Our dealers keep asking for something smaller to sell into workshops and stores: an autonomous mobile robot base that takes totes and crates from one station to the next by itself. It should carry 100 kg on a flat top, with the load's centre within 70 mm of the middle and up to 130 mm above the top. Keep it inside 700 x 570 mm and 370 mm high, bumpers included, and under 65 kg empty so two people can unload it. It works indoors on dry floors, has to turn round on the spot in a 1 m aisle, do at least 1.2 m/s, climb a 5% ramp and roll over 5 mm sills with a run-up.

People share those aisles. Loaded and at full speed on the flat it has to stop within 1.2 m, even if the drive electronics fail, and it must hold on the ramp with the power off. If it gets stranded, one person should be able to push it away. It will be assessed to ISO 3691-4. I want seven hours at 100 W average from 48 V, and a battery that anyone can swap without tools; whatever holds it in must take a 300 N tug while locked. It also has to use our charging dock: two sprung pads 20 mm wide, 60 mm apart, 79 mm above the floor, standing 25 mm out from the dock's face, 10 A. It should park within 10 mm.

We build mobile robots, and we'd make about 100 of these a year. That's too few for moulds or press tools, and we have one welder, so go easy on him. Dealers do the repairs, so they must be able to change a drive wheel with hand tools.

---

I start with the forces. Fully loaded the robot weighs about 155 kg. A 5% ramp asks 155 × 9.81 × 0.05 = 76 N, an acceleration of 0.5 m/s² asks 78 N, and rolling takes about 20 N. That is 174 N, which two driven tyres must put on the floor. Turning on the spot calls for the driven pair in the middle of the length, steered by their difference in speed, with casters at the corners.

**Keeping the tyres down**

The obvious layout has four casters fixed to the chassis and the drive wheels pressed down by springs. Those springs push equally hard whatever stands on top, and the empty robot can spare them only about 345 N of its 550 N. At a friction of 0.7 that gives 241 N of grip. Starting against a 3 mm sill, a Ø50 caster needs 0.54 of its load as push. With roughly 590 N on the front pair that is 319 N, so this layout stalls.

Instead, each side gets a rocker that joins the drive wheel to the front caster, while the rear casters stay rigid. Six wheels then keep the floor, and the tyres take a share of the payload: an estimated 490 N together, or 343 N of grip. The front casters bear about 565 N and need 305 N at the same sill.

The pivot's place decides whether the robot tips in a stop. I take 43 kg of sprung chassis, centred 36 mm behind the drive wheels. Braking at 1.33 m/s², rolling resistance included, with the load 70 mm forward and 130 mm up, tips it about the pivot with 58 N m. With the pivot 70 mm ahead of the wheels, the load would give no righting moment and the chassis only 45 N m, so the rear would lift. At 115 mm they give 108 N m. The rocker springs take away 378 N × 0.07 m = 26 N m, and the remaining 24 N m over 315 mm leave about 75 N on the rear casters.

Each spring has 3 mm wire and is compressed from 67 to 48 mm: 19 mm at 10 N/mm makes 190 N. Both rockers swing on one Ø20 hardened shaft, which keeps the wheels parallel. Urethane buffers let a drive wheel drop 6 mm and rise 8.

**A drive that fits beside the battery**

The 174 N ask 174 × 0.085 / 2 = 7.4 N m at each Ø170 wheel. Inline gearmotors would have only 108 mm each between the rockers, too little for a 200 W motor with gearbox and brake. I put a gearless outer-rotor motor inside each wheel: 8 N m rated, 20 N m peak. At 150 rpm it gives 1.33 m/s. Peak torque would push with 470 N, so grip sets the limit before the motor does.

A hollow 42CrMo4 axle carries the stator, and the leads leave through its 15 mm bore, followed by a loose loop for the rocker's travel. With 300 N on the tyre and 180 N sideways at the floor, the axle sees 27 N m at the rocker's face. Its Ø25/15 section, less the flat by which it is clamped, has a modulus of about 1,200 mm³, so bending makes 22 MPa. A 6005 bearing locates the wheel and a 6003 floats at the outer end.

The brake must work without power or electronics, so a permanent-magnet brake reaches from the stator into the hub's neck. Two of them at 8 N m give 188 N at the floor, or 1.2 m/s². Holding on the ramp needs 3.2 N m a wheel against 9. Its 0.3 mm gap is set by a shim under the outer cap, so wear can be taken up while the motor stays shut.

**Seeing out from under the load**

A scanner sunk in the front skirt sees 180° at most. I raise the top plate over a 67 mm gap and narrow the upper body to a 90° V. One safety lidar at its tip then sees 270° in a plane about 275 mm up. Two depth cameras look at what lies lower. A second lidar would cover the rear, but the robot seldom backs, so there it creeps at 0.08 m/s behind a pressure-sensitive edge. That edge stands 18 mm out. The charging contacts stand 6 mm out, so the dock's pads touch them with 13 mm still left between edge and dock.

**The load's way down, and what gets welded**

The payload never touches the shell. A 6 mm plate lies on an 8 mm frame and five Ø20 posts. Four stand, with the electronics tray between, on two folded steel side frames and one on the front beam, and the shell's rim ends 1 mm below the plate. Under the frames, two hat-shaped beams and a 6 mm steel base plate tie everything together.

At 100 a year, sheet parts are laser-cut and bent, with a bend radius equal to the gauge; only the vent wall, with its 648 slots, goes to the turret punch. Clinch nuts go where the sheet would hold too little thread. Rockers are milled so that both bores are reamed in one set-up; hubs, covers and caps are turned with their running seats in one chucking, because the air gap is only 0.5 mm. Camera surrounds and the handle are sintered nylon, so they can follow the body's curve without a mould. Welding is kept to the outer shell and the battery drawer, both in aluminium; the chassis is bolted.

**Battery, assembly and repair**

The 48 V pack has 13 cells in series and four abreast, so at 3.6 V and 5.5 Ah each it holds 22 Ah, or 1,030 Wh. Standing in six staggered rows, its 52 cells take about 206 x 116 x 70 mm of the 220 x 138 x 100 mm case, which passes 10 mm under the latch's keeper. It rides in a drawer on acetal rails, behind a quarter-turn latch, and plugs itself into a floating socket. A notch stops the drawer at 150 mm until it is lifted, so a careless pull doesn't bring the pack right out.

The drives are built first, then the rockers on their shaft. That running gear is lowered on to the base plate over two dowels. Frames, electronics and tray follow, then the wired shell, and last the cameras, drawer, load frame and top plate. Cables pass the frames through snap bushings, arches or trimmed edges, and the shell's leads unplug. The base plate's wheel wells are open at the side, so once its leads are unplugged and the axle nut and four clamp screws are off, a drive slides out sideways. The price is that top plate, load frame, drawer, cameras, charging leads, left hatch and shell must come off first.

**Check against the brief**

- Payload, 100 kg: met against tipping, by calculation; the side frames' sag under the front posts is to be tested. The rear casters keep about 75 N in the worst forward stop on the flat, but would keep only about 25 N if the motor driver braked at 1.2 m/s² down the ramp. Its quick stop is therefore set to 1 m/s², which leaves (108 - 26 - 65) / 0.315 = 54 N there and takes 0.13 + 0.85 = 0.98 m on the flat; that is to be tested. With the load at the rear, the stop asks a tyre friction of about 0.5, so a dusty floor lengthens it. The tyres' grip on dust must be measured before release, and a grippier tyre chosen if it falls below that.
- Size: met, 636 x 516 x 329 mm over the bumpers against 700 x 570 x 370.
- Mass: met on an estimate of 56 kg against 65; to be weighed.
- Turning in 1 m: there is room. The bumper corners sweep a radius of 348 mm, and a 100 mm guarded ring makes 896 mm across. Swivelling the loaded casters is estimated at 32 N m against 343 × 0.182 = 62 from the tyres' grip; to be tested.
- Speed: met, 1.3 m/s against 1.2, which is as fast as the safety relay allows.
- Ramp: met. A steady climb takes (76 + 20) × 0.085 / 2 = 4.1 N m a wheel against 8 rated; the 7.4 lasts only while it speeds up, against 20 at peak.
- 5 mm sills with a run-up: to be tested. From rest, 3 mm is about the limit.
- Stopping within 1.2 m: met by calculation. With a failed driver the brakes close after 0.29 s, and 0.38 + 0.70 m is about 1.08 m. Down the ramp it takes about 1.4 m, so the lidar's longest field is 1.6 m.
- Holding on the ramp: met, 9 N m against 3.2.
- Pushing it when stranded: met by calculation, as rolling takes about 20 N, and going up the ramp 20 + 76 = 96 N. The button that opens the brakes would be dead with a flat pack, so a 24 V reserve battery on the right side frame feeds it: two 12 W brakes take 4 Wh in ten minutes, and it holds 12.
- ISO 3691-4: missed until someone lying on the floor is seen, and then to be assessed. Low obstacles are seen only by the cameras, which aren't safety devices, and in a turn on the spot the rear corners swing outside the lidar's view, with only the safety edge to guard them. A second safety lidar must sit low in the front skirt, to see someone lying on the floor; its room there is to be worked out. Because of those rear corners, turns on the spot keep the bumper corners to 0.08 m/s, as in backing: 0.348 × π / 0.08 = 14 s for a half-turn.
- Seven hours: met by calculation, with a worn pack too. A pack of 15 Ah would hold 702 Wh and last 7.0 h only while it is new and emptied completely. At 22 Ah, worn to 80% and with a tenth of that kept back, it gives 1,030 × 0.8 × 0.9 = 742 Wh, or 7.4 h.
- Battery swap without tools: met. Each spare pack comes in a drawer of its own, since the pack is screwed to its drawer.
- 300 N tug on the locked drawer: not shown yet. Bending is met in the face above the drawer's walls, 300 × 39 / (175 × 4² / 6) = 25 MPa against 65 for annealed 5052, and in the latch's keeper, 300 × 14.5 / (20 × 3² / 6) = 145 MPa against 235. The latch's tongue sees 300 × 24 / (12 × 4² / 6) = 225 MPa at its square hole, too near mild steel's 235, so a thicker or harder one must be chosen. That tongue, the keeper's grip in its slots and the nylon handle are to be tested.
- Dock: the contacts match its pads. They are Ø18, 60 mm apart and 79 mm up, and still overlap the pads by 9 mm when parked 10 mm aside. The charging fuse is rated 15 A, like the charge module, since 10 A would leave no margin at a steady 10 A; that is to be tested, as is parking within 10 mm.
- Drive change with hand tools: met; the time it takes is to be tested.
- 100 a year without moulds or press tools: met.

The model that follows doesn't have the second lidar or the stronger latch tongue yet, and that holds up its release.

design.py (build123d, millimetres) builds the pieces and their assembly, and ends with product, the parts list, where each made piece names the folder of its shop programs. Its other words: bodies: what moves as one, the first standing still; joins: how the copies of a body hold; joints: a tree, each at 0 in the pose drawn; stops: copies that meet at the end of a range; rolls: how it runs on the floor; springs: their two ends; cables: drawn only; order: each copy with the way it comes from, and how far; show: about six seconds of the product at work; along: threaded on before the wire is fixed; carries: the load of its use; yearly: how many are made in a year; spec: the ratings, loads, sizes and flows of such a product; drives: what moves each axis; tools: tool points with their payload. Part 1 of 4:

FILE: design.py
"""Compact autonomous mobile robot base for 100 kg: two hub drives on sprung rockers, four casters, one lidar, two depth cameras."""

import functools
from math import asin, atan2, cos, degrees, hypot, radians, sin, sqrt, tan

from build123d import *


# x points forward, y to the left; the origin lies on the floor between the drive wheels.

# ---------------------------------------------------------------- sizes

# Plan of the body
LENGTH, WIDTH, HEIGHT = 600, 480, 329
BOW_R, CORNER_R = 470, 45
LAND = 3  # flat between two rolled radii
BOW_X = LENGTH / 2 - BOW_R
BOW_ANGLE = degrees(asin((WIDTH / 2 - CORNER_R) / hypot(BOW_R - CORNER_R, LAND)) - atan2(LAND, BOW_R - CORNER_R))
CORNER_X = BOW_X + (BOW_R - CORNER_R) * cos(radians(BOW_ANGLE)) - LAND * sin(radians(BOW_ANGLE))

# Sheet gauges and gaps
SKIN, SHEET = 2, 3
FIT_GAP, PANEL_GAP, SHELL_GAP, LEAD_IN = 0.2, 0.5, 1, 0.5

# Top plate
TOP_T = 6
TOP_Z = HEIGHT - TOP_T
TOP_M5 = [(178, 0)]
TOP_M4 = [(x, s * y) for x, y in ((175, 37), (-54, 227), (-251, 185)) for s in (-1, 1)]

# Shell
SKIRT_Z, DECK_Z = 40, 256
RIM_Z = TOP_Z - SHELL_GAP  # the load passes the shell by
SKIRT_SCREW_X = (-187, -104, 104, 187)
SKIRT_THREAD, SKIRT_PAD, PAD_GAP, STIFFENER, STIFFENER_RELIEF = 9, 16, 0.5, (220, 10), (60, 6.5)
V_TIP, NOSE_R = 224, 40  # the vent walls run at 45 degrees and would meet at V_TIP
STEP_X = V_TIP - WIDTH / 2
V_LAP, DECK_LAP = 14, 4
VENT_L, VENT_W, VENT_PITCH, VENT_RISE = 7, 2.2, 10, 4.8
VENT_COLUMNS, VENT_ROWS, VENT_START, VENT_LOW = 27, 12, 28, 3.8
HATCH_MARGIN, HATCH_INNER_Y, HATCH_R, HATCH_CORNER_R, HATCH_SCREW_IN = 20, 56, 5, 15, 5.5
LEDGE_OUT, LEDGE_IN = 8, 12

# Buttons
RECESS_X, RECESS_Z, RECESS_L, RECESS_H, RECESS_R, RECESS_DEEP = -121, 283, 166, 53, 9, 20
MAIN_X, RESET_X, STOP_X = -168, -115, -71
BARREL_D, BARREL_L, BARREL_HOLE, STEM_D = 22, 36, 22.3, 12  # IEC 60947-5-1 cut-out
STOP_TRAVEL, RESET_TRAVEL = 4, 2
RELEASE_ANGLE, RELEASE_Z = 8, 280  # brake release, in the rear wall

# Cameras and lamps, placed by their angle on the front bow
CAMERA_ANGLE, CAMERA_Z = 10, 124
CAMERA_L, CAMERA_H, CAMERA_DEEP = 90, 25, 25
CAMERA_PITCH, CAMERA_THREAD = 45, 4  # two M3 as on a RealSense D435, 3 of engagement at most
BEZEL_L, BEZEL_H, BEZEL_R, BEZEL_T = 143, 62, 16, 2
MOUTH_L, MOUTH_H, MOUTH_R, CUP_WALL = 115, 35, 8, 2.5
BEZEL_SCREW_ANGLE, BEZEL_SCREW_Z = 8, 26.5
LAMP_ANGLE, LAMP_Z, LAMP_L, LAMP_H, LENS_T, LENS_R = 19, 222, 122, 29, 4, 1.5
LAMP_DEEP, LAMP_LIP, LAMP_SCREW_X = 18, 6, 56
PCB_T, LAMP_BOARD_L, LAMP_BOARD_H = 1.6, 122, 26

# Lidar
LIDAR_X, LIDAR_W, LIDAR_POCKET, LIDAR_TOP = 250, 60, 65, 299
LIDAR_Z, LIDAR_PITCH = 213, 44
LIDAR_LID_Z, LIDAR_RING_Z, LIDAR_HOOD_D, LIDAR_CAP_D = 262, 285, 45, 48
LID_SCREW_PITCH, LID_SCREW_D, LID_SCREW_H = 48, 3.8, 1.2

# Bumpers
BUMPER_Z, BUMPER_H, BUMPER_OUT, BUMPER_END_X, BUMPER_WALL = 55, 15, 18, 195, 1.5
RAIL_H, RAIL_ANGLES, BUMPER_LEAD_ANGLE = 11, (-24, -8, 8, 24), 12

# Rear wall: all that is rigid on it lies 10 or more behind the safety edge
BAY_ANGLE, BAY_LOW, BAY_HIGH, FACE_GAP = 11, 94, 230, 2  # battery opening
FACE_ANGLE = BAY_ANGLE - degrees(FACE_GAP / BOW_R)
ANTENNA_ANGLE, ANTENNA_Z, ANTENNA_H, ANTENNA_STUD = 18, 280, 8, 12
CHARGE_Z, CHARGE_L, CHARGE_H, CHARGE_OUT, CHARGE_SEAT = 79, 130, 22, 3, 4
CHARGE_BOSS_L, CHARGE_BOSS_H, CHARGE_IN, CONTACT_X, CHARGE_SCREW_ANGLE = 84, 14, 6, 30, 7
CONTACT_D, CONTACT_T, CONTACT_L, CONTACT_THREAD, LUG_T, LUG_L, LUG_ANGLE = 18, 3, 25, 20, 0.8, 12, 105
LUG_DEEP = CHARGE_OUT + CHARGE_IN + 1 + 4.7  # behind the block, an M5 washer and a nut

# Wheels
WHEEL_D, WHEEL_W, TRACK = 170, 45, 364
AXLE_Z = WHEEL_D / 2
CASTER_X, CASTER_D, CASTER_W = 175, 50, 43
CASTER_Y, CASTER_TRAIL, CASTER_H, CASTER_BOLTS, CASTER_PLATE_T = 165, 25, 75, (74, 50), 4
CASTER_CROWN = 1  # the tread falls by so much toward its edges

# Hub drive, along its axle from the middle of the tyre, outward positive
RIM_D, FLANGE_D, HUB_FACE = 146, 152, 26
HUB_FLOOR, HUB_BORE, NECK_D, NECK_BORE, NECK_END = 21, 122, 102, 80, 38
CAP_WALL, CAP_SPIGOT, CAP_SKIRT, CAP_BOSS_D, CAP_RELIEF, CAP_PCD, CAP_THREAD = 7, 3, 73, 46, 30, 90, 8.5
SHIM_T, PLUG_D, PLUG_LENGTH = 1, 6, 8  # they set and show the brake's gap
MAGNET_OD, STATOR_D, AIR_GAP, STACK, SLOTS, POLES = 128, 115, 0.5, 26, 27, 30
STATOR_BORE, STATOR_HUB, STATOR_WEB, SEAT_D, SEAT_FLAT, SEAT_FLAT_Z = 72, 14, 5, 22, 10, 1
INNER_BEARING, OUTER_BEARING, SEAL = (25, 47, 12), (17, 35, 10), (30, 40, 7)  # 6005, 6003, DIN 3760
CIRCLIP_GROOVE, CIRCLIP_T, END_FLOAT = (49.5, 1.85), 1.75, 0.5  # DIN 472 fixes the 6005; the 6003 floats on the axle
COLLAR_D, COLLAR_L, AXLE_BORE, LEAD_HOLE, LEAD_Z, LEAD_SLEEVE = 31, 16, 15, 12, -7, 7
CLAMP_FLAT, AXLE_FLAT_L, AXLE_END, AXLE_THREAD, AXLE_PITCH = 10.5, 34, -85, 11.5, 1.5
AXLE_NUT, AXLE_WASHER = (38, 7), (35, 2)  # DIN 981 KM5 on M25 x 1.5, DIN 988 support washer
COVER_T, COVER_SPIGOT, COVER_PCD, COVER_SCREWS = 5, 3, 137, 6
COVER_BOSS_D, COVER_BOSS_Z, SEAL_BOSS_D = 56, -12, 52
BRAKE_D, BRAKE_BORE, BRAKE_L, BRAKE_PCD, BRAKE_THREAD, BRAKE_GAP = 70, 36, 25, 52, 6, 0.3
ARMATURE_T, ARMATURE_PCD, DIAPHRAGM_T = 5, 56, 0.5
HEAD_R, HEAD_W, HEAD_BOLT_R, HEAD_PITCH, HEAD_FOOT, ENCODER_RING = 32, 16, 27, 24, 6, (70, 6)  # encoder
INNER_SEAT = -COLLAR_L - INNER_BEARING[2]
COVER_END = INNER_SEAT - SEAL[2] - 1
ARMATURE_Z = STATOR_WEB + BRAKE_L + BRAKE_GAP
CAP_FLOOR = ARMATURE_Z + ARMATURE_T + 2 * DIAPHRAGM_T
CAP_FACE, CAP_END = CAP_FLOOR + CAP_WALL, CAP_FLOOR + OUTER_BEARING[2] + 5

# Suspension: on each side a rocker joins the drive wheel to the front caster, and the rear casters are rigid, so all six wheels keep the floor.
# The pivot lies far enough ahead for the chassis to stay on its rear casters in a full stop with its load, and a spring on each rocker gives the tyre its grip.
PIVOT_X, PIVOT_Z, PIVOT_D, PIVOT_THREAD, PIVOT_PLAY = 115, 62.5, 20, 14, 0.1
ROCKER_Y, ROCKER_W, ROCKER_TOP, ROCKER_ENDS, ROCKER_BOSS_R = 126, 36, 106, (-60, 205), 16
TAIL_X, TAIL_Z, ROCKER_FILLET, ROCKER_CORNER = -36, 71, 9, 3
SPRING_X, SPRING_D, SPRING_WIRE, SPRING_COILS, SPRING_FREE, SPRING_L = 45, 27, 3, 6, 67, 48  # 10 N/mm, 189 N as fitted
SPRING_SEAT, SPRING_PASSAGE, SPRING_CAP = (28, 3), 19, (30, 4)
SPACER_FLATS, SPACER_L, SPACER_STUD, SPACER_THREAD = 10, 100, 8, 25
BUSH_D, BUSH_L, BUSH_FLANGE, END_WASHER = 23, 16.5, (30, 1.5), (28, 4)
CLAMP_Z, CLAMP_BOLTS, CLAMP_L, CLAMP_W, CLAMP_T, CLAMP_THREAD = 75, (34, 18), 50, 31.6, 8, 10
CASTER_SEAT_X, CASTER_SEAT_Y, CASTER_SEAT_T, CASTER_SEAT_RELIEF, ARM_BOLTS = (-34, 52), (98, 212), 8, 20, (34, 18)
BLOCK_L, BLOCK_W, BLOCK_R, BLOCK_BORE, BLOCK_SINK = 50, 28, 2, 20.02, (11, 7)  # pivot blocks
BLOCK_BOLTS, BLOCK_DOWEL, DOWEL_D, DOWEL_BORE, DOWEL_L = [(17, -5), (-17, 5)], (17, 8), 5, 5.02, 12
BUFFER_D, BUFFER_L, ARM_BUFFER_L, BUFFER_STUD, ROCKER_BUFFERS = 20, 15, 20, 8, [(-49, ROCKER_Y), (215, 108)]
ROCK = (-2.9, 4.1)  # degrees from buffer to buffer: the drive wheel drops 6 and rises 8
SPRING_Z = ROCKER_TOP - SPRING_SEAT[1]
ROCKER_FACE = ROCKER_Y + ROCKER_W / 2 - TRACK / 2
ARM_Z = CASTER_H + CASTER_SEAT_T
PIVOT_END = ROCKER_Y + ROCKER_W / 2 + BUSH_FLANGE[1] + PIVOT_PLAY
BLOCK_Y = ROCKER_Y - ROCKER_W / 2 - BUSH_FLANGE[1] - PIVOT_PLAY - BLOCK_W / 2

# Chassis
BASE_Z, BASE_T, CASTER_WELL, WHEEL_WELL, CLAMP_WELL, PIVOT_WELL, WELL_Y = 41, 6, 116, (168, 66), 56, (105, 40), 107
BASE_TOP = BASE_Z + BASE_T
BEAM_L, BEAM_W, BEAM_FOOT, BEAM_FOOT_L = 410, 126, 24, 300
FRONT_BEAM_X, FRONT_BEAM_L, FRONT_BEAM_W, FRONT_FOOT_L = 192, 186, 92, 150
BEAM_TOP = CASTER_H + SHEET
BLOCK_H = BEAM_TOP - BASE_TOP
FRAME_Y, FRAME_REAR, FRAME_FRONT, FRAME_TOP = 90, -262, 250, 233  # inner face, ends and top of the side frames
FRAME_FOOT_Y, FRAME_WING_Y, FRAME_WING_X, ARCH_X, ARCH_Z = 60, 145, 130, 42, 114
FRAME_WINDOWS, FRAME_WINDOW = [(x, z) for x in (-200, -100) for z in (110, 196)], (76, 32)
BUSHING_D, FRAME_BUSHING, TRAY_BUSHINGS = 50, (72, 178), [(105, -30), (50, -60)]
FRAME_SADDLES, TRAY_SADDLES = [(-35, 215), (30, 215)], [(-25, -72), (-25, 128)]
BEAM_SADDLES, WALL_SADDLES, WALL_SADDLE_Z = [(-215, 0), (-135, 0)], [(-1, -40), (-1, 130), (1, -130), (1, 100)], 238
PANEL_X, PANEL_LOW, PANEL_HIGH, PANEL_FLANGE = -16, 116, 226, 34
BRACKET_X, BRACKET_FRONT, BRACKET_LOW, BRACKET_TAB = 196, 280, 178, 8  # lidar bracket
SHELF_X, SHELF_Z, SHELF_L, SHELF_W, SHELF_LEG = 180, 150, 100, 66, 32  # under the hatches
TRAY_FRONT, TRAY_CORNER_X, TRAY_BOLTS, POST_BOLT_HOLE = 145, 56, [(x, s * 134) for x in (-252, -100, 30) for s in (-1, 1)], 14
KEEPER_X, KEEPER_END, KEEPER_W, KEEPER_LOW, KEEPER_BOLTS = -266, -240, 60, 212, [(-250, s * 20) for s in (-1, 1)]
TRAY_TOP = FRAME_TOP + SHEET
NOTCH_Z, TRIM_X, TRIM_L = FRAME_TOP - 4 * SHEET, 163, 50  # the side frames' top edge ahead of the wings
POST_D, POST_THREAD, POSTS, NOSE_POST, TOMMY_D = 20, 18, [(x, s * 114) for x in (-243, 78) for s in (-1, 1)], (160, 0), 6
LOAD_T, LOAD_GAP, LOAD_RIB, LOAD_MID_X = 8, 2, 28, -80
LOAD_Z = TOP_Z - LOAD_T
STRAP = (-60, 60)  # antistatic strap

FRONT_BEAM_BOLTS, BEAM_BOLTS = ([(s * (w / 2 + 15), y) for s in (-1, 1) for y in ys] for w, ys in ((FRONT_BEAM_W, (-60, 60)), (BEAM_W, (-130, 0, 130))))
FRAME_BOLTS = [(s * 25, t * 72) for s in (-1, 1) for t in (-1, 1)]  # on each beam
PANEL_BOLTS = [(PANEL_X + 22, z) for z in (134, 208)]
BRACKET_BOLTS = [((BRACKET_X + FRAME_FRONT) / 2 + s * 8, 190) for s in (-1, 1)]
SHELF_BOLTS = [(SHELF_X + s * 30, SHELF_Z - 22) for s in (-1, 1)]

# Battery drawer
PACK_L, PACK_W, PACK_H, PACK_BOLTS, PACK_BUFFER_Y = 220, 138, 100, (180, 100), 56
DRAWER_Z, DRAWER_Y, DRAWER_TOP, DRAWER_REAR, DRAWER_PULL = 98, 73, 160, -290, 290
WING_Y, EAR_Y, EARS_X, EAR_LEAD, DRAWER_STOP = 83.5, 87, (-250, -62), 8, 150
GUIDE_L, GUIDE_T, GUIDE_H, GUIDE_MID_X, GUIDE_LOW = 254, 12, 32, -157, 138
GROOVE_W, GROOVE_PLAY, GROOVE_FLARE, CATCH_H, CATCH_R = 3.6, 0.5, (20, 6), 7, 2
GUIDE_SCREW_X, GUIDE_SCREW_Z = (-90, 0, 90), 147
PLUG_Z, PLUG_W, PLUG_H, PLUG_L = 138, 36, 14, 27
SOCKET_ENDS, SOCKET_DEEP, SOCKET_WALL, SOCKET_FUNNEL, SOCKET_FLOAT, SOCKET_PITCH = (-8, 22), 21.5, 4, 2.5, 1.5, 68
HANDLE_Z, GRIP, GRIP_DEEP, GRIP_LIP, GRIP_REACH = 129, (104, 38), 44, 10, 25
LATCH_Z, DISH, DISH_DEEP, POCKET_R, POCKET_RIM = 199, (64, 42), 16, 8, 2
HANDLE_FLANGE, HANDLE_SCREW_ANGLE, HANDLE_SCREW_Z = (134, 120), 7.5, (114, 214)
FACE_T, HANDLE_FLANGE_T, DISH_FLOOR = 4, 7, 5  # they carry a pull on the grip to the shut latch
LATCH_FLATS, LATCH_SQUARE, TONGUE_T, TONGUE_L = 20, 8, 4, 30  # quarter-turn standard: 22.3 x 20.2 cut-out, 8 mm square
KEEPER_SET, KEEPER_RAMP = 4, (3, 11)
PACK_FRONT = PANEL_X - BUFFER_L
PACK_X = PACK_FRONT - PACK_L / 2
LATCH_DEEP = LENGTH / 2 + KEEPER_X - DISH_DEEP

# Electrical units: length, width, height, and the spacing of their four M4 screws
DRIVER, DRIVER_X = (150, 97, 31, (141, 36)), 86
CONVERTER, CONVERTER_AT = (84, 58, 24, (74, 44)), (146, 186)
RESERVE, RESERVE_AT = (110, 54, 30, (100, 44)), (-100, 198)  # outside the right frame, its screws beside the windows
FUSE_BLOCK, SHELF_UNIT_Y = (92, 56, 30, (82, 42)), 35
ROUTER = (92, 56, 24, FUSE_BLOCK[3])
COMPUTER, COMPUTER_AT = (160, 120, 40, (150, 90)), (-150, 38)
RELAY, RELAY_AT = (134, 90, 24, (124, 28)), (-150, -72)
CONTACTOR_Y, CONTACTOR_Z, CONTACTOR_PITCH, CONTACTOR_H = 23, 190, 50, 42
MODULE, MODULE_Y = (34, 40, 26), 64  # precharge and charging, on two screws like the contactors
BOARD_L, BOARD_W, BOARD_AT, BOARD_HOLES, STANDOFF_L = 110, 80, (10, 22), (102, 72), 12
BOARD_Z = FRAME_TOP + STANDOFF_L
FAN_W, FAN_T, FAN_PITCH, FAN_AT, FAN_Z = 60, 15, 50, (116, 62), 279
FAN_FOOT, FAN_FOOT_BOLTS, GUARD_T, GRILLE_PITCH = 36, [(-28, s * 22) for s in (-1, 1)], 1.5, 10

# Fasteners
CLEAR = {3: 3.4, 4: 4.5, 5: 5.5, 6: 6.6, 8: 9}
WIDE = {3: 4, 5: 6, 6: 7}  # in bent, rolled and printed pieces
PITCH = {3: 0.5, 4: 0.7, 5: 0.8, 6: 1, 8: 1.25}
SINK = {3: 6.8, 4: 9, 5: 11.2, 6: 13.5, 8: 18}  # ISO 10642 heads
KEY = {3: 2, 4: 2.5, 5: 3, 6: 4, 8: 5}
CLINCH = {3: (4.2, 6.3, 1.5), 4: (5.4, 7.9, 2), 5: (6.4, 8.7, 2), 6: (8.7, 11, 4)}  # shank, body and height
STANDOFF_D = 4.2

UP = (Align.CENTER, Align.CENTER, Align.MIN)
DOWN = (Align.CENTER, Align.CENTER, Align.MAX)
FLIP = Rot(180, 0, 0)
SIDES = (Rot(0, 0, 0), Rot(0, 0, 180))  # right and left; also front and rear

# ---------------------------------------------------------------- shared sketches and places


def polar(r, angle, x=0, y=0):
    return Vector(x + r * cos(radians(angle)), y + r * sin(radians(angle)))


def grid(spacing, x=0, y=0):
    """Four points about (x, y)."""
    return [(x + s * spacing[0] / 2, y + t * spacing[1] / 2) for s in (-1, 1) for t in (-1, 1)]


def ring_of(pcd, count, start=0):
    return [polar(pcd / 2, start + 360 * k / count) for k in range(count)]


def end_line(inset, end_x):
    """The front of the plan, from the right side at end_x round to the left side."""
    bow, corner, y = BOW_R - inset, CORNER_R - inset, WIDTH / 2 - CORNER_R
    with BuildLine() as line:
        ThreePointArc(*(polar(bow, a, BOW_X) for a in (-BOW_ANGLE, 0, BOW_ANGLE)))
        for s in (-1, 1):
            arc = [polar(corner, s * a, CORNER_X, s * y) for a in (BOW_ANGLE, 60, 90)]
            Line(polar(bow, s * BOW_ANGLE, BOW_X), arc[0])
            ThreePointArc(*arc)
            Line(arc[2], (end_x, arc[2].Y))
    return line.wire()


@functools.cache
def plan(inset=0):
    """The body's outline, inset by so much."""
    front = end_line(inset, 0)
    with BuildSketch() as sketch:
        make_face([*front.edges(), *front.rotate(Axis.Z, 180).edges()])
    return sketch.sketch


def wedge(inset):
    """All that lies behind the vent walls' outer faces, inset by so much."""
    tip = V_TIP - inset * sqrt(2)
    with BuildSketch() as sketch:
        Polygon((tip, 0), (tip - LENGTH, LENGTH), (tip - LENGTH, -LENGTH), align=None)
        if inset < NOSE_R:
            fillet(sketch.vertices().sort_by(Axis.X)[-1], NOSE_R - inset)
    return sketch.sketch


def hatch_corners(inset):
    """The four corners of the right hatch: rear, outer, front, nose."""
    margin = HATCH_MARGIN + inset
    outer, inner, slope = WIDTH / 2 - margin, HATCH_INNER_Y + inset, V_TIP + margin * sqrt(2)
    bow = lambda y: BOW_X + sqrt((BOW_R - margin) ** 2 - y ** 2)
    return [(slope - outer, -outer), (bow(outer), -outer), (bow(inner), -inner), (slope - inner, -inner)]


def hatch_plan(inset):
    corners = hatch_corners(inset)
    with BuildSketch() as sketch:
        with BuildLine():
            Polyline(corners[2], corners[3], corners[0], corners[1])
            RadiusArc(corners[1], corners[2], HATCH_MARGIN + inset - BOW_R)
        make_face()
        fillet(sketch.vertices().sort_by_distance(corners[1])[0], max(HATCH_CORNER_R - inset, HATCH_R))
        fillet([sketch.vertices().sort_by_distance(corners[k])[0] for k in (0, 2, 3)], max(HATCH_R - inset, 3))
    return sketch.sketch


HATCH_SCREWS = [(x - 3 * (k == 1), y + (k == 1)) for k, (x, y) in enumerate(hatch_corners(HATCH_SCREW_IN))]


def folded(points, t, radii=None):
    """The section of a bent sheet about its middle line; the inside radius is t, unless radii gives them."""
    points = [Vector(p) for p in points]
    ways = [(b - a).normalized() for a, b in zip(points, points[1:])]
    turns = [1 if a.cross(b).Z > 0 else -1 for a, b in zip(ways, ways[1:])]
    normals = [Vector(-w.Y, w.X) for w in ways]
    mitres = [(a + b) / (1 + a.dot(b)) for a, b in zip([normals[0], *normals], [*normals, normals[-1]])]
    faces = {s: [p + m * s * t / 2 for p, m in zip(points, mitres)] for s in (-1, 1)}
    with BuildSketch() as sketch:
        with BuildLine():
            for s, face in faces.items():
                FilletPolyline(*face, radius=[r + t * (turn != s) for r, turn in zip(radii or [t] * len(turns), turns)])
            Line(faces[-1][0], faces[1][0])
            Line(faces[-1][-1], faces[1][-1])
        make_face()
    return sketch.sketch


def turned(*points):
    """A half section (radius, z), to be revolved about z."""
    with BuildSketch(Plane.XZ) as sketch:
        Polygon(*points, align=None)
    return sketch.sketch


def tap_drill_depth(d, depth):
    return depth + 4 * PITCH[d]


@functools.cache
def tapped(d, depth):
    """A blind tapped hole down from z = 0, with its tap drill's point."""
    core, drilled = round(d - PITCH[d] + 0.01, 1) / 2, tap_drill_depth(d, depth)
    with BuildPart() as hole:
        revolve(turned((0, 0), (d / 2, 0), (d / 2, -depth), (core, -depth), (core, -drilled), (0, -drilled - core / tan(radians(59)))), Axis.Z)
    return hole.part


def facing(origin, normal, x_dir=None):
    """A place whose z points along normal."""
    return Plane(origin, x_dir=x_dir or ((0, 1, 0) if abs(normal[0]) > 0.9 else (1, 0, 0)), z_dir=normal).location


def on_bow(angle, z, out=0):
    """A place on the front bow: x along the wall, y up, z out of it."""
    return Pos(BOW_X, 0, z) * Rot(0, 0, angle) * facing((BOW_R + out, 0, 0), (1, 0, 0))


def on_rear(angle, z, out=0):
    return SIDES[1] * on_bow(angle, z, out)


def along_bow(angle, y=0, out=0):
    """The same, seen from a piece that itself sits on a bow."""
    return Pos(0, y, -BOW_R) * Rot(0, angle, 0) * Pos(0, 0, BOW_R + out)


def behind_bow(out):
    """All that lies inside the bow's surface, raised by out, seen from a piece that sits on it."""
    with BuildPart() as drum:
        with Locations(Pos(0, 0, -BOW_R) * Rot(90, 0, 0) * Rot(0, 0, -90)):
            Cylinder(BOW_R + out, 2 * BEZEL_L)
    return drum.part


def on_frame(side, x, z, outer=True):
    """A place on a side frame's web (side -1 is the right one): y up, z away from the web."""
    way = side if outer else -side
    return facing((x, side * (FRAME_Y + SHEET * outer), z), (0, way, 0), (-way, 0, 0))


def on_panel(y, z):
    return facing((PANEL_X + SHEET, y, z), (1, 0, 0))


def on_recess(x, out=0):
    return facing((x, RECESS_DEEP - WIDTH / 2 - out, RECESS_Z), (0, -1, 0))


def raised(places, by):
    return [at * Pos(0, 0, by) for at in places]


def beneath(places, by):
    """The same places, turned over, so far below."""
    return [at * Pos(0, 0, -by) * FLIP for at in places]


def level(points, z):
    return [Pos(*tuple(p)[:2], z) for p in points]


BEZEL_SCREWS = [along_bow(s * BEZEL_SCREW_ANGLE) for s in (-1, 1)] + [along_bow(0, s * BEZEL_SCREW_Z) for s in (-1, 1)]
CHARGE_SCREWS = [along_bow(s * CHARGE_SCREW_ANGLE) for s in (-1, 1)]
CAMERAS = [on_bow(s * CAMERA_ANGLE, CAMERA_Z) for s in (-1, 1)]
LAMPS = [on_bow(s * LAMP_ANGLE, LAMP_Z) for s in (-1, 1)]
ANTENNAS = [on_rear(s * ANTENNA_ANGLE, ANTENNA_Z) for s in (-1, 1)]
CHARGER, RELEASE = on_rear(0, CHARGE_Z), on_rear(RELEASE_ANGLE, RELEASE_Z)
SHELL_NUTS = [at * hole for at in CAMERAS for hole in BEZEL_SCREWS] + [CHARGER * hole for hole in CHARGE_SCREWS]
SKIRT_SCREWS = [facing((x, s * WIDTH / 2, BASE_Z + BASE_T / 2), (0, s, 0)) for s in (-1, 1) for x in SKIRT_SCREW_X]
RAIL_SCREWS = [on_bow(a, BUMPER_Z) for a in RAIL_ANGLES]
BUMPER_LEAD = on_bow(BUMPER_LEAD_ANGLE, BUMPER_Z)
BEAMS = [Pos(FRONT_BEAM_X, 0), Pos(-CASTER_X, 0)]
BEAM_HOLES = [beam * at for beam, bolts in zip(BEAMS, (FRONT_BEAM_BOLTS, BEAM_BOLTS)) for at in level(bolts, BASE_TOP)]
CASTERS = [(x, y) for x in (CASTER_X, -CASTER_X) for y in (-CASTER_Y, CASTER_Y)]
CASTER_PLATES = [Pos(x, y) * Rot(0, 0, 90 * (x > 0)) for x, y in CASTERS]  # the front ones lie across, clear of the pivot
HUBS = [side * Pos(0, -TRACK / 2, AXLE_Z) * Rot(90, 0, 0) for side in SIDES]
ROCKERS = [Pos(0, s * ROCKER_Y) for s in (-1, 1)]
PIVOT_ENDS = [facing((PIVOT_X, s * PIVOT_END, PIVOT_Z), (0, s, 0)) for s in (-1, 1)]
BLOCKS = [Pos(PIVOT_X, 0, BASE_TOP) * side * Pos(0, -BLOCK_Y) for side in SIDES]
BLOCK_HOLES, DOWELS = ([block * Pos(*p) for block in BLOCKS for p in points] for points in (BLOCK_BOLTS, [BLOCK_DOWEL]))
TAIL_BUFFERS, ARM_BUFFERS = ([Pos(x, s * y, BASE_TOP) for s in (-1, 1)] for x, y in ROCKER_BUFFERS)
SPACERS, SPRINGS, SPRING_CAPS = ([rocker * Pos(SPRING_X, 0, z) for rocker in ROCKERS] for z in (BASE_TOP, SPRING_Z, SPRING_Z + SPRING_L))
SHELVES, SHELF_UNIT = [Pos(SHELF_X, 0, SHELF_Z) * side * Pos(0, -FRAME_Y - SHEET) for side in SIDES], Pos(0, -SHELF_UNIT_Y)
DRIVER_PLACE = Pos(DRIVER_X, 0, BEAM_TOP + SHEET) * Rot(0, 0, 90)
CONVERTERS = [on_frame(s, *CONVERTER_AT, outer=False) for s in (1, -1)]
RESERVE_PLACE = on_frame(-1, *RESERVE_AT)
FUSES, ROUTER_PLACE = (shelf * SHELF_UNIT for shelf in SHELVES)
COMPUTER_PLACE, RELAY_PLACE = Pos(*COMPUTER_AT, TRAY_TOP), Pos(*RELAY_AT, TRAY_TOP)
CONTACTORS, MODULES = ([on_panel(s * y, CONTACTOR_Z) for s in (-1, 1)] for y in (CONTACTOR_Y, MODULE_Y))
SOCKET, PACK_BUFFERS = on_panel(0, PLUG_Z), [on_panel(s * PACK_BUFFER_Y, PLUG_Z) for s in (-1, 1)]
FAN_BRACKET = Pos(*FAN_AT, TRAY_TOP) * Rot(0, 0, 45)
FAN_FACE = facing((-SHEET, 0, FAN_Z - TRAY_TOP), (-1, 0, 0))
LATCH = on_rear(0, LATCH_Z, -DISH_DEEP)
HANDLE = on_rear(0, HANDLE_Z)
HANDLE_SCREWS = [along_bow(s * HANDLE_SCREW_ANGLE, z - HANDLE_Z) for s in (-1, 1) for z in HANDLE_SCREW_Z]


def screws_of(at, unit):
    """The places of a cased unit's four screws, on the face that it stands on."""
    return [at * Pos(*p) for p in grid(unit[3])]


TRAY_SCREWS = screws_of(COMPUTER_PLACE, COMPUTER) + screws_of(RELAY_PLACE, RELAY) + [FAN_BRACKET * Pos(*p) for p in FAN_FOOT_BOLTS] + level(KEEPER_BOLTS, TRAY_TOP)
SOCKET_SCREWS = [SOCKET * Pos(s * SOCKET_PITCH / 2, 0) for s in (-1, 1)]
PANEL_SCREWS = [at * Pos(0, s * CONTACTOR_PITCH / 2) for at in CONTACTORS + MODULES for s in (-1, 1)]


def frame_nuts(side, converter):
    web = screws_of(converter, CONVERTER) + [on_frame(side, GUIDE_MID_X + x, GUIDE_SCREW_Z, outer=False) for x in GUIDE_SCREW_X]
    if side < 0:
        web += screws_of(RESERVE_PLACE, RESERVE)
    foot = [at for at in screws_of(DRIVER_PLACE, DRIVER) if at.position.Y * side > 0]
    wing = level([p for p in TRAY_BOLTS if p[1] * side > 0], FRAME_TOP)
    return {4: beneath(web + foot, SHEET), 5: beneath(wing + [on_frame(side, *p) for p in SHELF_BOLTS], SHEET)}


def flange_nuts(bolts):
    return beneath([on_frame(s, *p) for s in (-1, 1) for p in bolts], 2 * SHEET)


# Each sheet's clinch nuts, by thread, on the face that they lie on
CLINCHED = {
    "Right frame": frame_nuts(-1, CONVERTERS[1]),
    "Left frame": frame_nuts(1, CONVERTERS[0]),
    "Power panel": {4: beneath(SOCKET_SCREWS + PANEL_SCREWS, SHEET), 5: flange_nuts(PANEL_BOLTS), 6: PACK_BUFFERS},
    "Lidar bracket": {5: flange_nuts(BRACKET_BOLTS)},
    "Unit shelf": {4: beneath(screws_of(SHELF_UNIT, FUSE_BLOCK), SHEET)},
    "Upper tray": {4: beneath(TRAY_SCREWS, SHEET)},
    "Fan bracket": {4: beneath([FAN_FACE * Pos(*p) for p in grid((FAN_PITCH, FAN_PITCH))], SHEET)},
}


def nut_holes(sheet):
    with BuildPart() as holes:
        for d, places in CLINCHED[sheet].items():
            with Locations(raised(places, -SHEET / 2)):
                Cylinder(CLINCH[d][0] / 2, SHEET + 1)
    return holes.part


# ---------------------------------------------------------------- skin


def make_top_plate():
    with BuildPart() as plate:
        extrude(plan(), TOP_T)
        for d, points in ((5, TOP_M5), (4, TOP_M4)):
            with Locations([(x, y, TOP_T) for x, y in points]):
                CounterSinkHole(CLEAR[d] / 2, SINK[d] / 2, TOP_T, 90)
    return plate.part


def make_shell_wrap():
    """One blank, rolled all round and welded shut at the middle of the rear."""
    with BuildPart() as wrap:
        extrude(Pos(0, 0, SKIRT_Z) * (plan() - plan(SKIN)), RIM_Z - SKIRT_Z)
        with Locations((STEP_X, 0, DECK_Z)):
            Box(LENGTH, LENGTH, HEIGHT, align=(Align.MIN, Align.CENTER, Align.MIN), mode=Mode.SUBTRACT)
        with Locations((-LENGTH / 2, 0)):
            Box(4 * SKIN, FIT_GAP, HEIGHT, align=UP, mode=Mode.SUBTRACT)
        with BuildSketch(Plane(on_recess(RECESS_X, RECESS_DEEP))):
            RectangleRounded(RECESS_L, RECESS_H, RECESS_R)
        with BuildSketch(*map(Plane, CAMERAS)):
            grow = CUP_WALL + PANEL_GAP
            RectangleRounded(MOUTH_L + 2 * grow, MOUTH_H + 2 * grow, MOUTH_R + grow)
        with BuildSketch(*map(Plane, LAMPS)):
            SlotOverall(LAMP_L + 2 * PANEL_GAP, LAMP_H + 2 * PANEL_GAP)
        with BuildSketch(Plane(CHARGER)):
            RectangleRounded(CHARGE_BOSS_L + 2 * PANEL_GAP, CHARGE_BOSS_H + 2 * PANEL_GAP, 3)
        extrude(amount=5 * SKIN, both=True, mode=Mode.SUBTRACT)
        add(rear_sector(BAY_ANGLE, BAY_LOW, BAY_HIGH, -2 * SKIN, SKIN), mode=Mode.SUBTRACT)
        for d, places in (
            (WIDE[3], SKIRT_SCREWS + [end * at for end in SIDES for at in RAIL_SCREWS]),
            (CLEAR[4], [end * BUMPER_LEAD for end in SIDES]),
            (CLINCH[3][0], SHELL_NUTS),
            (ANTENNA_STUD + 0.5, ANTENNAS),
            (BARREL_HOLE, [RELEASE]),
        ):
            with Locations(places):
                Hole(d / 2, 2 * SKIN)
    return wrap.part


def rear_sector(angle, low, high, inner, outer):
    """A part of the rear bow, angle to each side of the middle."""
    with BuildPart() as sector:
        with BuildSketch(Plane(on_rear(-angle, (low + high) / 2, (inner + outer) / 2) * Rot(0, 90, 0))):
            Rectangle(outer - inner, high - low)
        revolve(axis=Axis((-BOW_X, 0, 0), (0, 0, 1)), revolution_arc=2 * angle)
    return sector.part


def vent_slots():
    """Slot centres: along the wall from its rear end, and up from the deck."""
    return [(VENT_START + VENT_PITCH * (k + row % 2 / 2), VENT_LOW + VENT_RISE * row) for row in range(VENT_ROWS) for k in range(VENT_COLUMNS)]


def make_skirt_stiffener():
    """It backs the skirt across the wheel well, and its ends rest on the base plate and bear the shell. Its relief passes the brake cap's boss."""
    length, deep = STIFFENER_RELIEF
    with BuildPart() as stiffener:
        Box(*STIFFENER, SHEET, align=(Align.CENTER, Align.MIN, Align.MIN))
        fillet(stiffener.edges().filter_by(Axis.Z).group_by(Axis.Y)[-1], 8)
        with BuildSketch():
            with Locations((0, STIFFENER[1])):
                RectangleRounded(length, 2 * deep, 6)
        extrude(amount=SHEET, mode=Mode.SUBTRACT)
    return stiffener.part


def make_vent_wall():
    tip, y = V_TIP - SKIN / sqrt(2), WIDTH / 2 - 1.5 * SKIN - FIT_GAP / 2
    with BuildPart() as wall:
        line = [(STEP_X - V_LAP, -y), (tip - y, -y), (tip, 0), (tip - y, y), (STEP_X - V_LAP, y)]
        extrude(folded(line, SKIN, [SKIN, NOSE_R - SKIN, SKIN]), RIM_Z - DECK_Z, (0, 0, 1))
        with BuildSketch() as slot:
            SlotOverall(VENT_L, VENT_W)
        with BuildPart(mode=Mode.PRIVATE) as punch:
            extrude(slot.sketch, 1.5 * SKIN, both=True)
        walls = [Pos(STEP_X, s * WIDTH / 2) * Rot(0, 0, -45 * s) * Rot(90, 0, 0) for s in (-1, 1)]
        with Locations([at * Pos(*p) for at in walls for p in vent_slots()]):
            add(punch.part, mode=Mode.SUBTRACT, clean=False)
    return wall.part


def make_deck():
    with BuildPart() as deck:
        extrude(plan(SKIN + FIT_GAP) - wedge(DECK_LAP), SHEET, (0, 0, 1))
        with Locations((STEP_X, 0)):
            Box(LENGTH, LENGTH, 4 * SHEET, align=(Align.MAX, Align.CENTER, Align.CENTER), mode=Mode.SUBTRACT)
        opening = hatch_plan(-PANEL_GAP)
        extrude(opening + mirror(opening, Plane.XZ, mode=Mode.PRIVATE), SHEET, (0, 0, 1), mode=Mode.SUBTRACT)
        with BuildSketch():
            with Locations((LIDAR_X, 0)):
                RectangleRounded(LIDAR_POCKET, LIDAR_POCKET, 1.5)
        extrude(amount=SHEET, mode=Mode.SUBTRACT)
    return deck.part


def make_hatch_ledge():
    with BuildPart() as ledge:
        extrude(hatch_plan(-LEDGE_OUT) - hatch_plan(LEDGE_IN), SHEET, (0, 0, 1))
        with Locations(HATCH_SCREWS):
            Hole(3 / 2)
    return ledge.part


def make_right_hatch():
    with BuildPart() as hatch:
        extrude(hatch_plan(0), SHEET, (0, 0, 1))
        with Locations([(x, y, SHEET) for x, y in HATCH_SCREWS]):
            CounterSinkHole(CLEAR[3] / 2, SINK[3] / 2, SHEET, 90)
    return hatch.part


def make_left_hatch():
    with BuildPart() as hatch:
        mirror(make_right_hatch(), Plane.XZ)
    return hatch.part


def make_button_recess():
    """z = 0 is the floor that the buttons stand on."""
    with BuildPart() as recess:
        with BuildSketch(Plane.XY.offset(-SHEET)):
            RectangleRounded(RECESS_L + 2 * SHEET, RECESS_H + 2 * SHEET, RECESS_R + SHEET)
        extrude(amount=SHEET + RECESS_DEEP - SKIN)
        with BuildSketch():
            RectangleRounded(RECESS_L, RECESS_H, RECESS_R)
        extrude(amount=RECESS_DEEP, mode=Mode.SUBTRACT)
        with Locations([(x - RECESS_X, 0) for x in (MAIN_X, RESET_X, STOP_X)]):
            Hole(BARREL_HOLE / 2)
    return recess.part


def make_camera_bezel():
    with BuildPart() as bezel:
        with BuildSketch():
            RectangleRounded(BEZEL_L, BEZEL_H, BEZEL_R)
        extrude(amount=CAMERA_DEEP, both=True)
        add(behind_bow(0), mode=Mode.SUBTRACT)
        with BuildSketch(Plane.XY.offset(BEZEL_T)):
            RectangleRounded(MOUTH_L + 2 * CUP_WALL, MOUTH_H + 2 * CUP_WALL, MOUTH_R + CUP_WALL)
        extrude(amount=-BEZEL_T - CAMERA_DEEP - SHEET)
        add(behind_bow(BEZEL_T), mode=Mode.INTERSECT)
        with BuildSketch(Plane.XY.offset(-CAMERA_DEEP)):
            RectangleRounded(MOUTH_L, MOUTH_H, MOUTH_R)
        extrude(amount=2 * CAMERA_DEEP, mode=Mode.SUBTRACT)
        with Locations(BEZEL_SCREWS):
            Hole(WIDE[3] / 2, 2 * BEZEL_T)
        with Locations([(s * CAMERA_PITCH / 2, 0) for s in (-1, 1)]):
            Hole(CLEAR[3] / 2)
        Hole(16 / 2)  # USB plug
    return bezel.part


def make_lamp_lens():
    with BuildPart() as lens:
        with BuildSketch():
            SlotOverall(LAMP_L, LAMP_H)
        extrude(amount=LAMP_DEEP, both=True)
        add(behind_bow(LENS_T - SKIN), mode=Mode.INTERSECT)
        fillet(lens.faces().sort_by(Axis.Z)[-1].edges(), LENS_R)
        add(behind_bow(-SKIN), mode=Mode.SUBTRACT)
    return lens.part


def make_lamp_housing():
    with BuildPart() as housing:
        with BuildSketch():
            RectangleRounded(LAMP_L, LAMP_H + 2 * LAMP_LIP, 3)
        extrude(amount=-LAMP_DEEP)
        add(behind_bow(-SKIN - SHEET), mode=Mode.SUBTRACT)
        with BuildSketch():
            RectangleRounded(LAMP_L, LAMP_BOARD_H + 1, 3)
        extrude(amount=-LAMP_DEEP)
        add(behind_bow(-SKIN), mode=Mode.INTERSECT)
        with BuildSketch():
            RectangleRounded(2 * LAMP_SCREW_X - 8, LAMP_BOARD_H - 4, 8)
        extrude(amount=-LAMP_DEEP, mode=Mode.SUBTRACT)
        with Locations([(s * LAMP_SCREW_X, 0, -LAMP_DEEP) for s in (-1, 1)]):
            Hole(2.3 / 2, 10)
    return housing.part


def make_lamp_board():
    with BuildPart() as board:
        Box(LAMP_BOARD_L, LAMP_BOARD_H, PCB_T, align=UP)
        with Locations([(s * LAMP_SCREW_X, 0) for s in (-1, 1)]):
            Hole(3.2 / 2)
    return board.part


def make_bumper_rail():
    with BuildPart() as rail:
        extrude(Pos(0, 0, BUMPER_Z) * (plan(-SHEET) - plan()), RAIL_H / 2, both=True)
        split(bisect_by=Plane.YZ.offset(BUMPER_END_X))
        with Locations(RAIL_SCREWS):
            Hole(3 / 2, 2 * SHEET)
        with Locations(BUMPER_LEAD):
            Hole(CLEAR[4] / 2, 2 * SHEET)
    return rail.part


def make_safety_edge():
    """A hollow rubber D over the rail, with a switching strip in its chamber."""
    nose = BUMPER_OUT - BUMPER_H / 2
    with BuildPart() as edge:
        with BuildSketch(Plane((BUMPER_END_X, WIDTH / 2, BUMPER_Z), (0, 1, 0), (1, 0, 0))):
            for wall, back, mode in ((0, 0, Mode.ADD), (BUMPER_WALL, 7, Mode.SUBTRACT)):
                with Locations((nose, 0)):
                    Circle(BUMPER_H / 2 - wall, mode=mode)
                    Rectangle(nose - back, BUMPER_H - 2 * wall, align=(Align.MAX, Align.CENTER), mode=mode)
            with Locations((SHEET, 0)):
                Rectangle(4, BUMPER_H, align=(Align.MIN, Align.CENTER))
            Rectangle(2 * SHEET, RAIL_H + FIT_GAP, mode=Mode.SUBTRACT)
        sweep(path=Pos(0, 0, BUMPER_Z) * end_line(0, BUMPER_END_X))
    return edge.part


def make_charging_block():
    with BuildPart() as block:
        with BuildSketch(Plane.XY.offset(CHARGE_OUT)):
            RectangleRounded(CHARGE_L, CHARGE_H, 5)
        extrude(amount=-CHARGE_OUT - CHARGE_IN)
        add(behind_bow(0), mode=Mode.SUBTRACT)
        with BuildSketch(Plane.XY.offset(CHARGE_OUT)):
            RectangleRounded(CHARGE_BOSS_L, CHARGE_BOSS_H, 3)
        extrude(amount=-CHARGE_OUT - CHARGE_IN)
        with Locations([(s * CONTACT_X, 0) for s in (-1, 1)]):
            Hole(CLEAR[5] / 2)
        with Locations(raised(CHARGE_SCREWS, 2 * CHARGE_SEAT)):
            CounterBoreHole(WIDE[3] / 2, 7 / 2, CHARGE_SEAT, 3 * CHARGE_SEAT)
    return block.part

def make_charging_contact():
    r = CONTACT_D / 2
    with BuildPart() as contact:
        revolve(turned((0, CONTACT_T), (r - 1, CONTACT_T), (r, CONTACT_T - 1), (r, 0), (2.5, 0), (2.5, 0.5 - CONTACT_L), (2, -CONTACT_L), (0, -CONTACT_L)), Axis.Z)
    return contact.part


# ---------------------------------------------------------------- chassis, all of it


BASE_M6 = BEAM_HOLES + BLOCK_HOLES + TAIL_BUFFERS + ARM_BUFFERS + SPACERS


def make_base_plate():
    """The shell lies against pads at its screws; the wheel wells are open, so that a drive comes off sideways."""
    with BuildPart() as base:
        with BuildSketch(Plane.XY.offset(BASE_Z)):
            add(plan(SKIN + SHELL_GAP))
            with Locations([(x, 0) for x in SKIRT_SCREW_X]):
                Rectangle(SKIRT_PAD, WIDTH - 2 * (SKIN + PAD_GAP))
        extrude(amount=BASE_T)
        with BuildSketch(Plane.XY.offset(BASE_Z)):
            with Locations(CASTERS):
                Circle(CASTER_WELL / 2)
            with Locations([(0, s * WIDTH / 2) for s in (-1, 1)]):
                RectangleRounded(WHEEL_WELL[0], WHEEL_WELL[1] + WIDTH - TRACK, 8)
                RectangleRounded(CLAMP_WELL, WIDTH - 2 * WELL_Y, 8)
            with Locations([(PIVOT_WELL[0], s * (WELL_Y + PIVOT_WELL[1] / 2)) for s in (-1, 1)]):
                RectangleRounded(CASTER_X - PIVOT_WELL[0], PIVOT_WELL[1], 4, align=(Align.MIN, Align.CENTER))
        extrude(amount=BASE_T, mode=Mode.SUBTRACT)
        for d, places in ((6, BASE_M6), (5, [STRAP]), (DOWEL_D, DOWELS)):
            with Locations(places):
                Hole(d / 2)
        with Locations(raised(SKIRT_SCREWS, -SKIN - PAD_GAP)):
            add(tapped(3, SKIRT_THREAD), mode=Mode.SUBTRACT)
    return base.part


BEAM_NUTS = FRAME_BOLTS + [p for s in (-1, 1) for p in grid(CASTER_BOLTS, 0, s * CASTER_Y)]


def hat(length, width, foot_length):
    """The shape of both beams; the feet end short of the top."""
    leg, foot, low, high = width / 2 + SHEET / 2, width / 2 + BEAM_FOOT, BASE_TOP + SHEET / 2, BEAM_TOP - SHEET / 2
    with BuildPart() as beam:
        extrude(Plane.XZ * folded([(-foot, low), (-leg, low), (-leg, high), (leg, high), (leg, low), (foot, low)], SHEET), length / 2, both=True)
        with Locations([(0, s * (foot_length + length) / 2, BASE_TOP) for s in (-1, 1)]):
            Box(2 * foot, length, 3 * SHEET, align=UP, mode=Mode.SUBTRACT)
    return beam.part


def make_cross_beam():
    """It carries the rear casters."""
    with BuildPart() as beam:
        add(hat(BEAM_L, BEAM_W, BEAM_FOOT_L))
        with Locations(BEAM_BOLTS):
            Hole(WIDE[6] / 2)
        with Locations(BEAM_NUTS):
            Hole(CLINCH[6][0] / 2)
    return beam.part


def make_front_beam():
    """It lies between the rockers, ahead of the pivot blocks, and carries the nose post."""
    with BuildPart() as beam:
        add(hat(FRONT_BEAM_L, FRONT_BEAM_W, FRONT_FOOT_L))
        for d, points in ((WIDE[6], FRONT_BEAM_BOLTS), (CLINCH[6][0], FRAME_BOLTS), (CLEAR[8], [(NOSE_POST[0] - FRONT_BEAM_X, 0)])):
            with Locations(points):
                Hole(d / 2)
    return beam.part


def make_left_frame():
    """A Z section: its feet stand on the beams and a pivot block, its wing bears the tray, and its cut front edge levels the lidar."""
    web, low, high = FRAME_Y + SHEET / 2, BEAM_TOP + SHEET / 2, FRAME_TOP - SHEET / 2
    with BuildPart() as frame:
        section = folded([(FRAME_FOOT_Y, low), (web, low), (web, high), (FRAME_WING_Y, high)], SHEET)
        extrude(Plane.YZ.offset(FRAME_REAR) * section, FRAME_FRONT - FRAME_REAR, (1, 0, 0))
        with BuildSketch(Plane.XZ):
            with Locations((0, BEAM_TOP)):
                RectangleRounded(2 * ARCH_X, 2 * (ARCH_Z - BEAM_TOP), 15)
            with Locations((FRAME_FRONT, FRAME_TOP)):
                for x, z in ((FRAME_WING_X, NOTCH_Z), (BRACKET_X - SHEET - 1, LIDAR_Z - SHEET)):
                    RectangleRounded(2 * (FRAME_FRONT - x), 2 * (FRAME_TOP - z), SHEET)
            with Locations(FRAME_WINDOWS):
                RectangleRounded(*FRAME_WINDOW, 10)
            with Locations(FRAME_BUSHING):
                Circle(BUSHING_D / 2)
            with Locations(PANEL_BOLTS + BRACKET_BOLTS):
                Circle(WIDE[5] / 2)
        extrude(amount=-WIDTH, mode=Mode.SUBTRACT)
        with Locations([(beam.position.X + x, y) for beam in BEAMS for x, y in FRAME_BOLTS if y > 0]):
            Hole(WIDE[6] / 2)
        with Locations([p for p in POSTS if p[1] > 0]):
            Hole(POST_BOLT_HOLE / 2)
        add(nut_holes("Left frame"), mode=Mode.SUBTRACT)
    return frame.part


def make_right_frame():
    with BuildPart() as frame:
        mirror(make_left_frame(), Plane.XZ)
        with Locations(screws_of(RESERVE_PLACE, RESERVE)):
            Hole(CLINCH[4][0] / 2, 2 * SHEET)
    return frame.part


def make_power_panel():
    y, x = FRAME_Y - SHEET / 2, PANEL_X + SHEET / 2
    with BuildPart() as panel:
        section = folded([(PANEL_X + PANEL_FLANGE, -y), (x, -y), (x, y), (PANEL_X + PANEL_FLANGE, y)], SHEET)
        extrude(Pos(0, 0, PANEL_LOW) * section, PANEL_HIGH - PANEL_LOW, (0, 0, 1))
        with BuildSketch(Plane(SOCKET)):
            add(round_plug(SOCKET_WALL + SOCKET_FLOAT))
        extrude(amount=-SHEET, mode=Mode.SUBTRACT)
        add(nut_holes("Power panel"), mode=Mode.SUBTRACT)
    return panel.part


def make_lidar_bracket():
    """Four tabs in the lidar's own plane lie on the side frames' edges; the bolts only keep them there."""
    y, z, length = FRAME_Y - SHEET / 2, LIDAR_Z - SHEET / 2, FRAME_FRONT - BRACKET_X
    with BuildPart() as bracket:
        section = folded([(-y, BRACKET_LOW), (-y, z), (y, z), (y, BRACKET_LOW)], SHEET)
        extrude(Plane.YZ.offset(BRACKET_X + length / 2) * section, length / 2 - BRACKET_TAB - SHEET, both=True)
        with BuildSketch(Plane.XY.offset(LIDAR_Z)):
            Polygon((FRAME_FRONT, -LIDAR_W), (BRACKET_FRONT, -LIDAR_W / 2), (BRACKET_FRONT, LIDAR_W / 2), (FRAME_FRONT, LIDAR_W), align=None)
            with Locations((BRACKET_X + length / 2, 0)):
                Rectangle(length, 2 * (FRAME_Y + 2 * SHEET))
                with Locations([(0, s * FRAME_Y) for s in (-1, 1)]):
                    Rectangle(length - 2 * BRACKET_TAB, 6 * SHEET, mode=Mode.SUBTRACT)
        extrude(amount=-SHEET)
        with Locations(grid((LIDAR_PITCH, LIDAR_PITCH), LIDAR_X)):
            Hole(CLEAR[3] / 2, HEIGHT)
        add(nut_holes("Lidar bracket"), mode=Mode.SUBTRACT)
    return bracket.part


def make_unit_shelf():
    """It holds the fuses, or the router, face up under a hatch; z = 0 is its top, and y = 0 lies on the side frame."""
    with BuildPart() as shelf:
        extrude(Plane.YZ * folded([(-SHEET / 2, -SHELF_LEG), (-SHEET / 2, -SHEET / 2), (-SHELF_W, -SHEET / 2)], SHEET), SHELF_L / 2, both=True)
        with Locations([facing((x - SHELF_X, 0, z - SHELF_Z), (0, 1, 0)) for x, z in SHELF_BOLTS]):
            Hole(WIDE[5] / 2, SHEET)
        add(nut_holes("Unit shelf"), mode=Mode.SUBTRACT)
    return shelf.part


def make_upper_tray():
    """It ties the side frames together, and carries the posts, the computer and the boards."""
    with BuildPart() as tray:
        with BuildSketch(Plane.XY.offset(FRAME_TOP)) as sheet:
            half = [(FRAME_REAR, FRAME_WING_Y), (TRAY_CORNER_X, FRAME_WING_Y), (TRAY_FRONT, FRAME_Y), (TRAY_FRONT, 0)]
            Polygon(*[(a, -b) for a, b in half], *half[-2::-1], align=None)
            fillet([v for v in sheet.vertices() if abs(v.Y) > 1], 8)
        extrude(amount=SHEET)
        for d, points in (
            (BUSHING_D, TRAY_BUSHINGS),
            (CLEAR[8], POSTS),
            (WIDE[5], TRAY_BOLTS),
            (STANDOFF_D, grid(BOARD_HOLES, *BOARD_AT)),
        ):
            with Locations(points):
                Hole(d / 2)
        add(nut_holes("Upper tray"), mode=Mode.SUBTRACT)
    return tray.part


def make_latch_keeper():
    """The tongue climbs its ramp and draws the drawer home; it is set in its slots until the pack is held on its buffers."""
    x, z, (draw, rise) = KEEPER_X - SHEET / 2, TRAY_TOP + SHEET / 2, KEEPER_RAMP
    with BuildPart() as keeper:
        extrude(Plane.XZ * folded([(x - draw, KEEPER_LOW), (x, KEEPER_LOW + rise), (x, z), (KEEPER_END, z)], SHEET), KEEPER_W / 2, both=True)
        with BuildSketch(Plane.XY.offset(TRAY_TOP)):
            with Locations(KEEPER_BOLTS):
                SlotCenterToCenter(KEEPER_SET, CLEAR[4])
        extrude(amount=SHEET, mode=Mode.SUBTRACT)
    return keeper.part


def make_fan_bracket():
    with BuildPart() as bracket:
        section = folded([(-FAN_FOOT, SHEET / 2), (-SHEET / 2, SHEET / 2), (-SHEET / 2, FAN_Z - TRAY_TOP + FAN_W / 2 + 3)], SHEET)
        extrude(Plane.XZ * section, FAN_W / 2 + 3, both=True)
        with BuildSketch(Plane(FAN_FACE)):
            for k, length in enumerate((36, 50, 54, 50, 36), -2):
                with Locations((0, k * GRILLE_PITCH)):
                    SlotOverall(length, GRILLE_PITCH - SHEET)
        extrude(amount=-SHEET, mode=Mode.SUBTRACT)
        add(nut_holes("Fan bracket"), mode=Mode.SUBTRACT)
        with Locations(FAN_FOOT_BOLTS):
            Hole(CLEAR[4] / 2)
    return bracket.part


def tapped_bar(d, length, thread, depth):
    with BuildPart() as bar:
        Cylinder(d / 2, length, align=UP)
        chamfer(bar.edges().filter_by(GeomType.CIRCLE), LEAD_IN)
        with Locations(Pos(0, 0, length), FLIP):
            add(tapped(thread, depth), mode=Mode.SUBTRACT)
    return bar.part


def post(length):
    """A tommy bar in its cross hole holds it while a screw is turned."""
    with BuildPart() as bar:
        add(tapped_bar(POST_D, length, 8, POST_THREAD))
        with Locations(facing((0, 0, length / 2), (1, 0, 0))):
            Hole(TOMMY_D / 2)
    return bar.part


def make_load_post():
    return post(LOAD_Z - TRAY_TOP)


def make_nose_post():
    return post(LOAD_Z - BEAM_TOP)
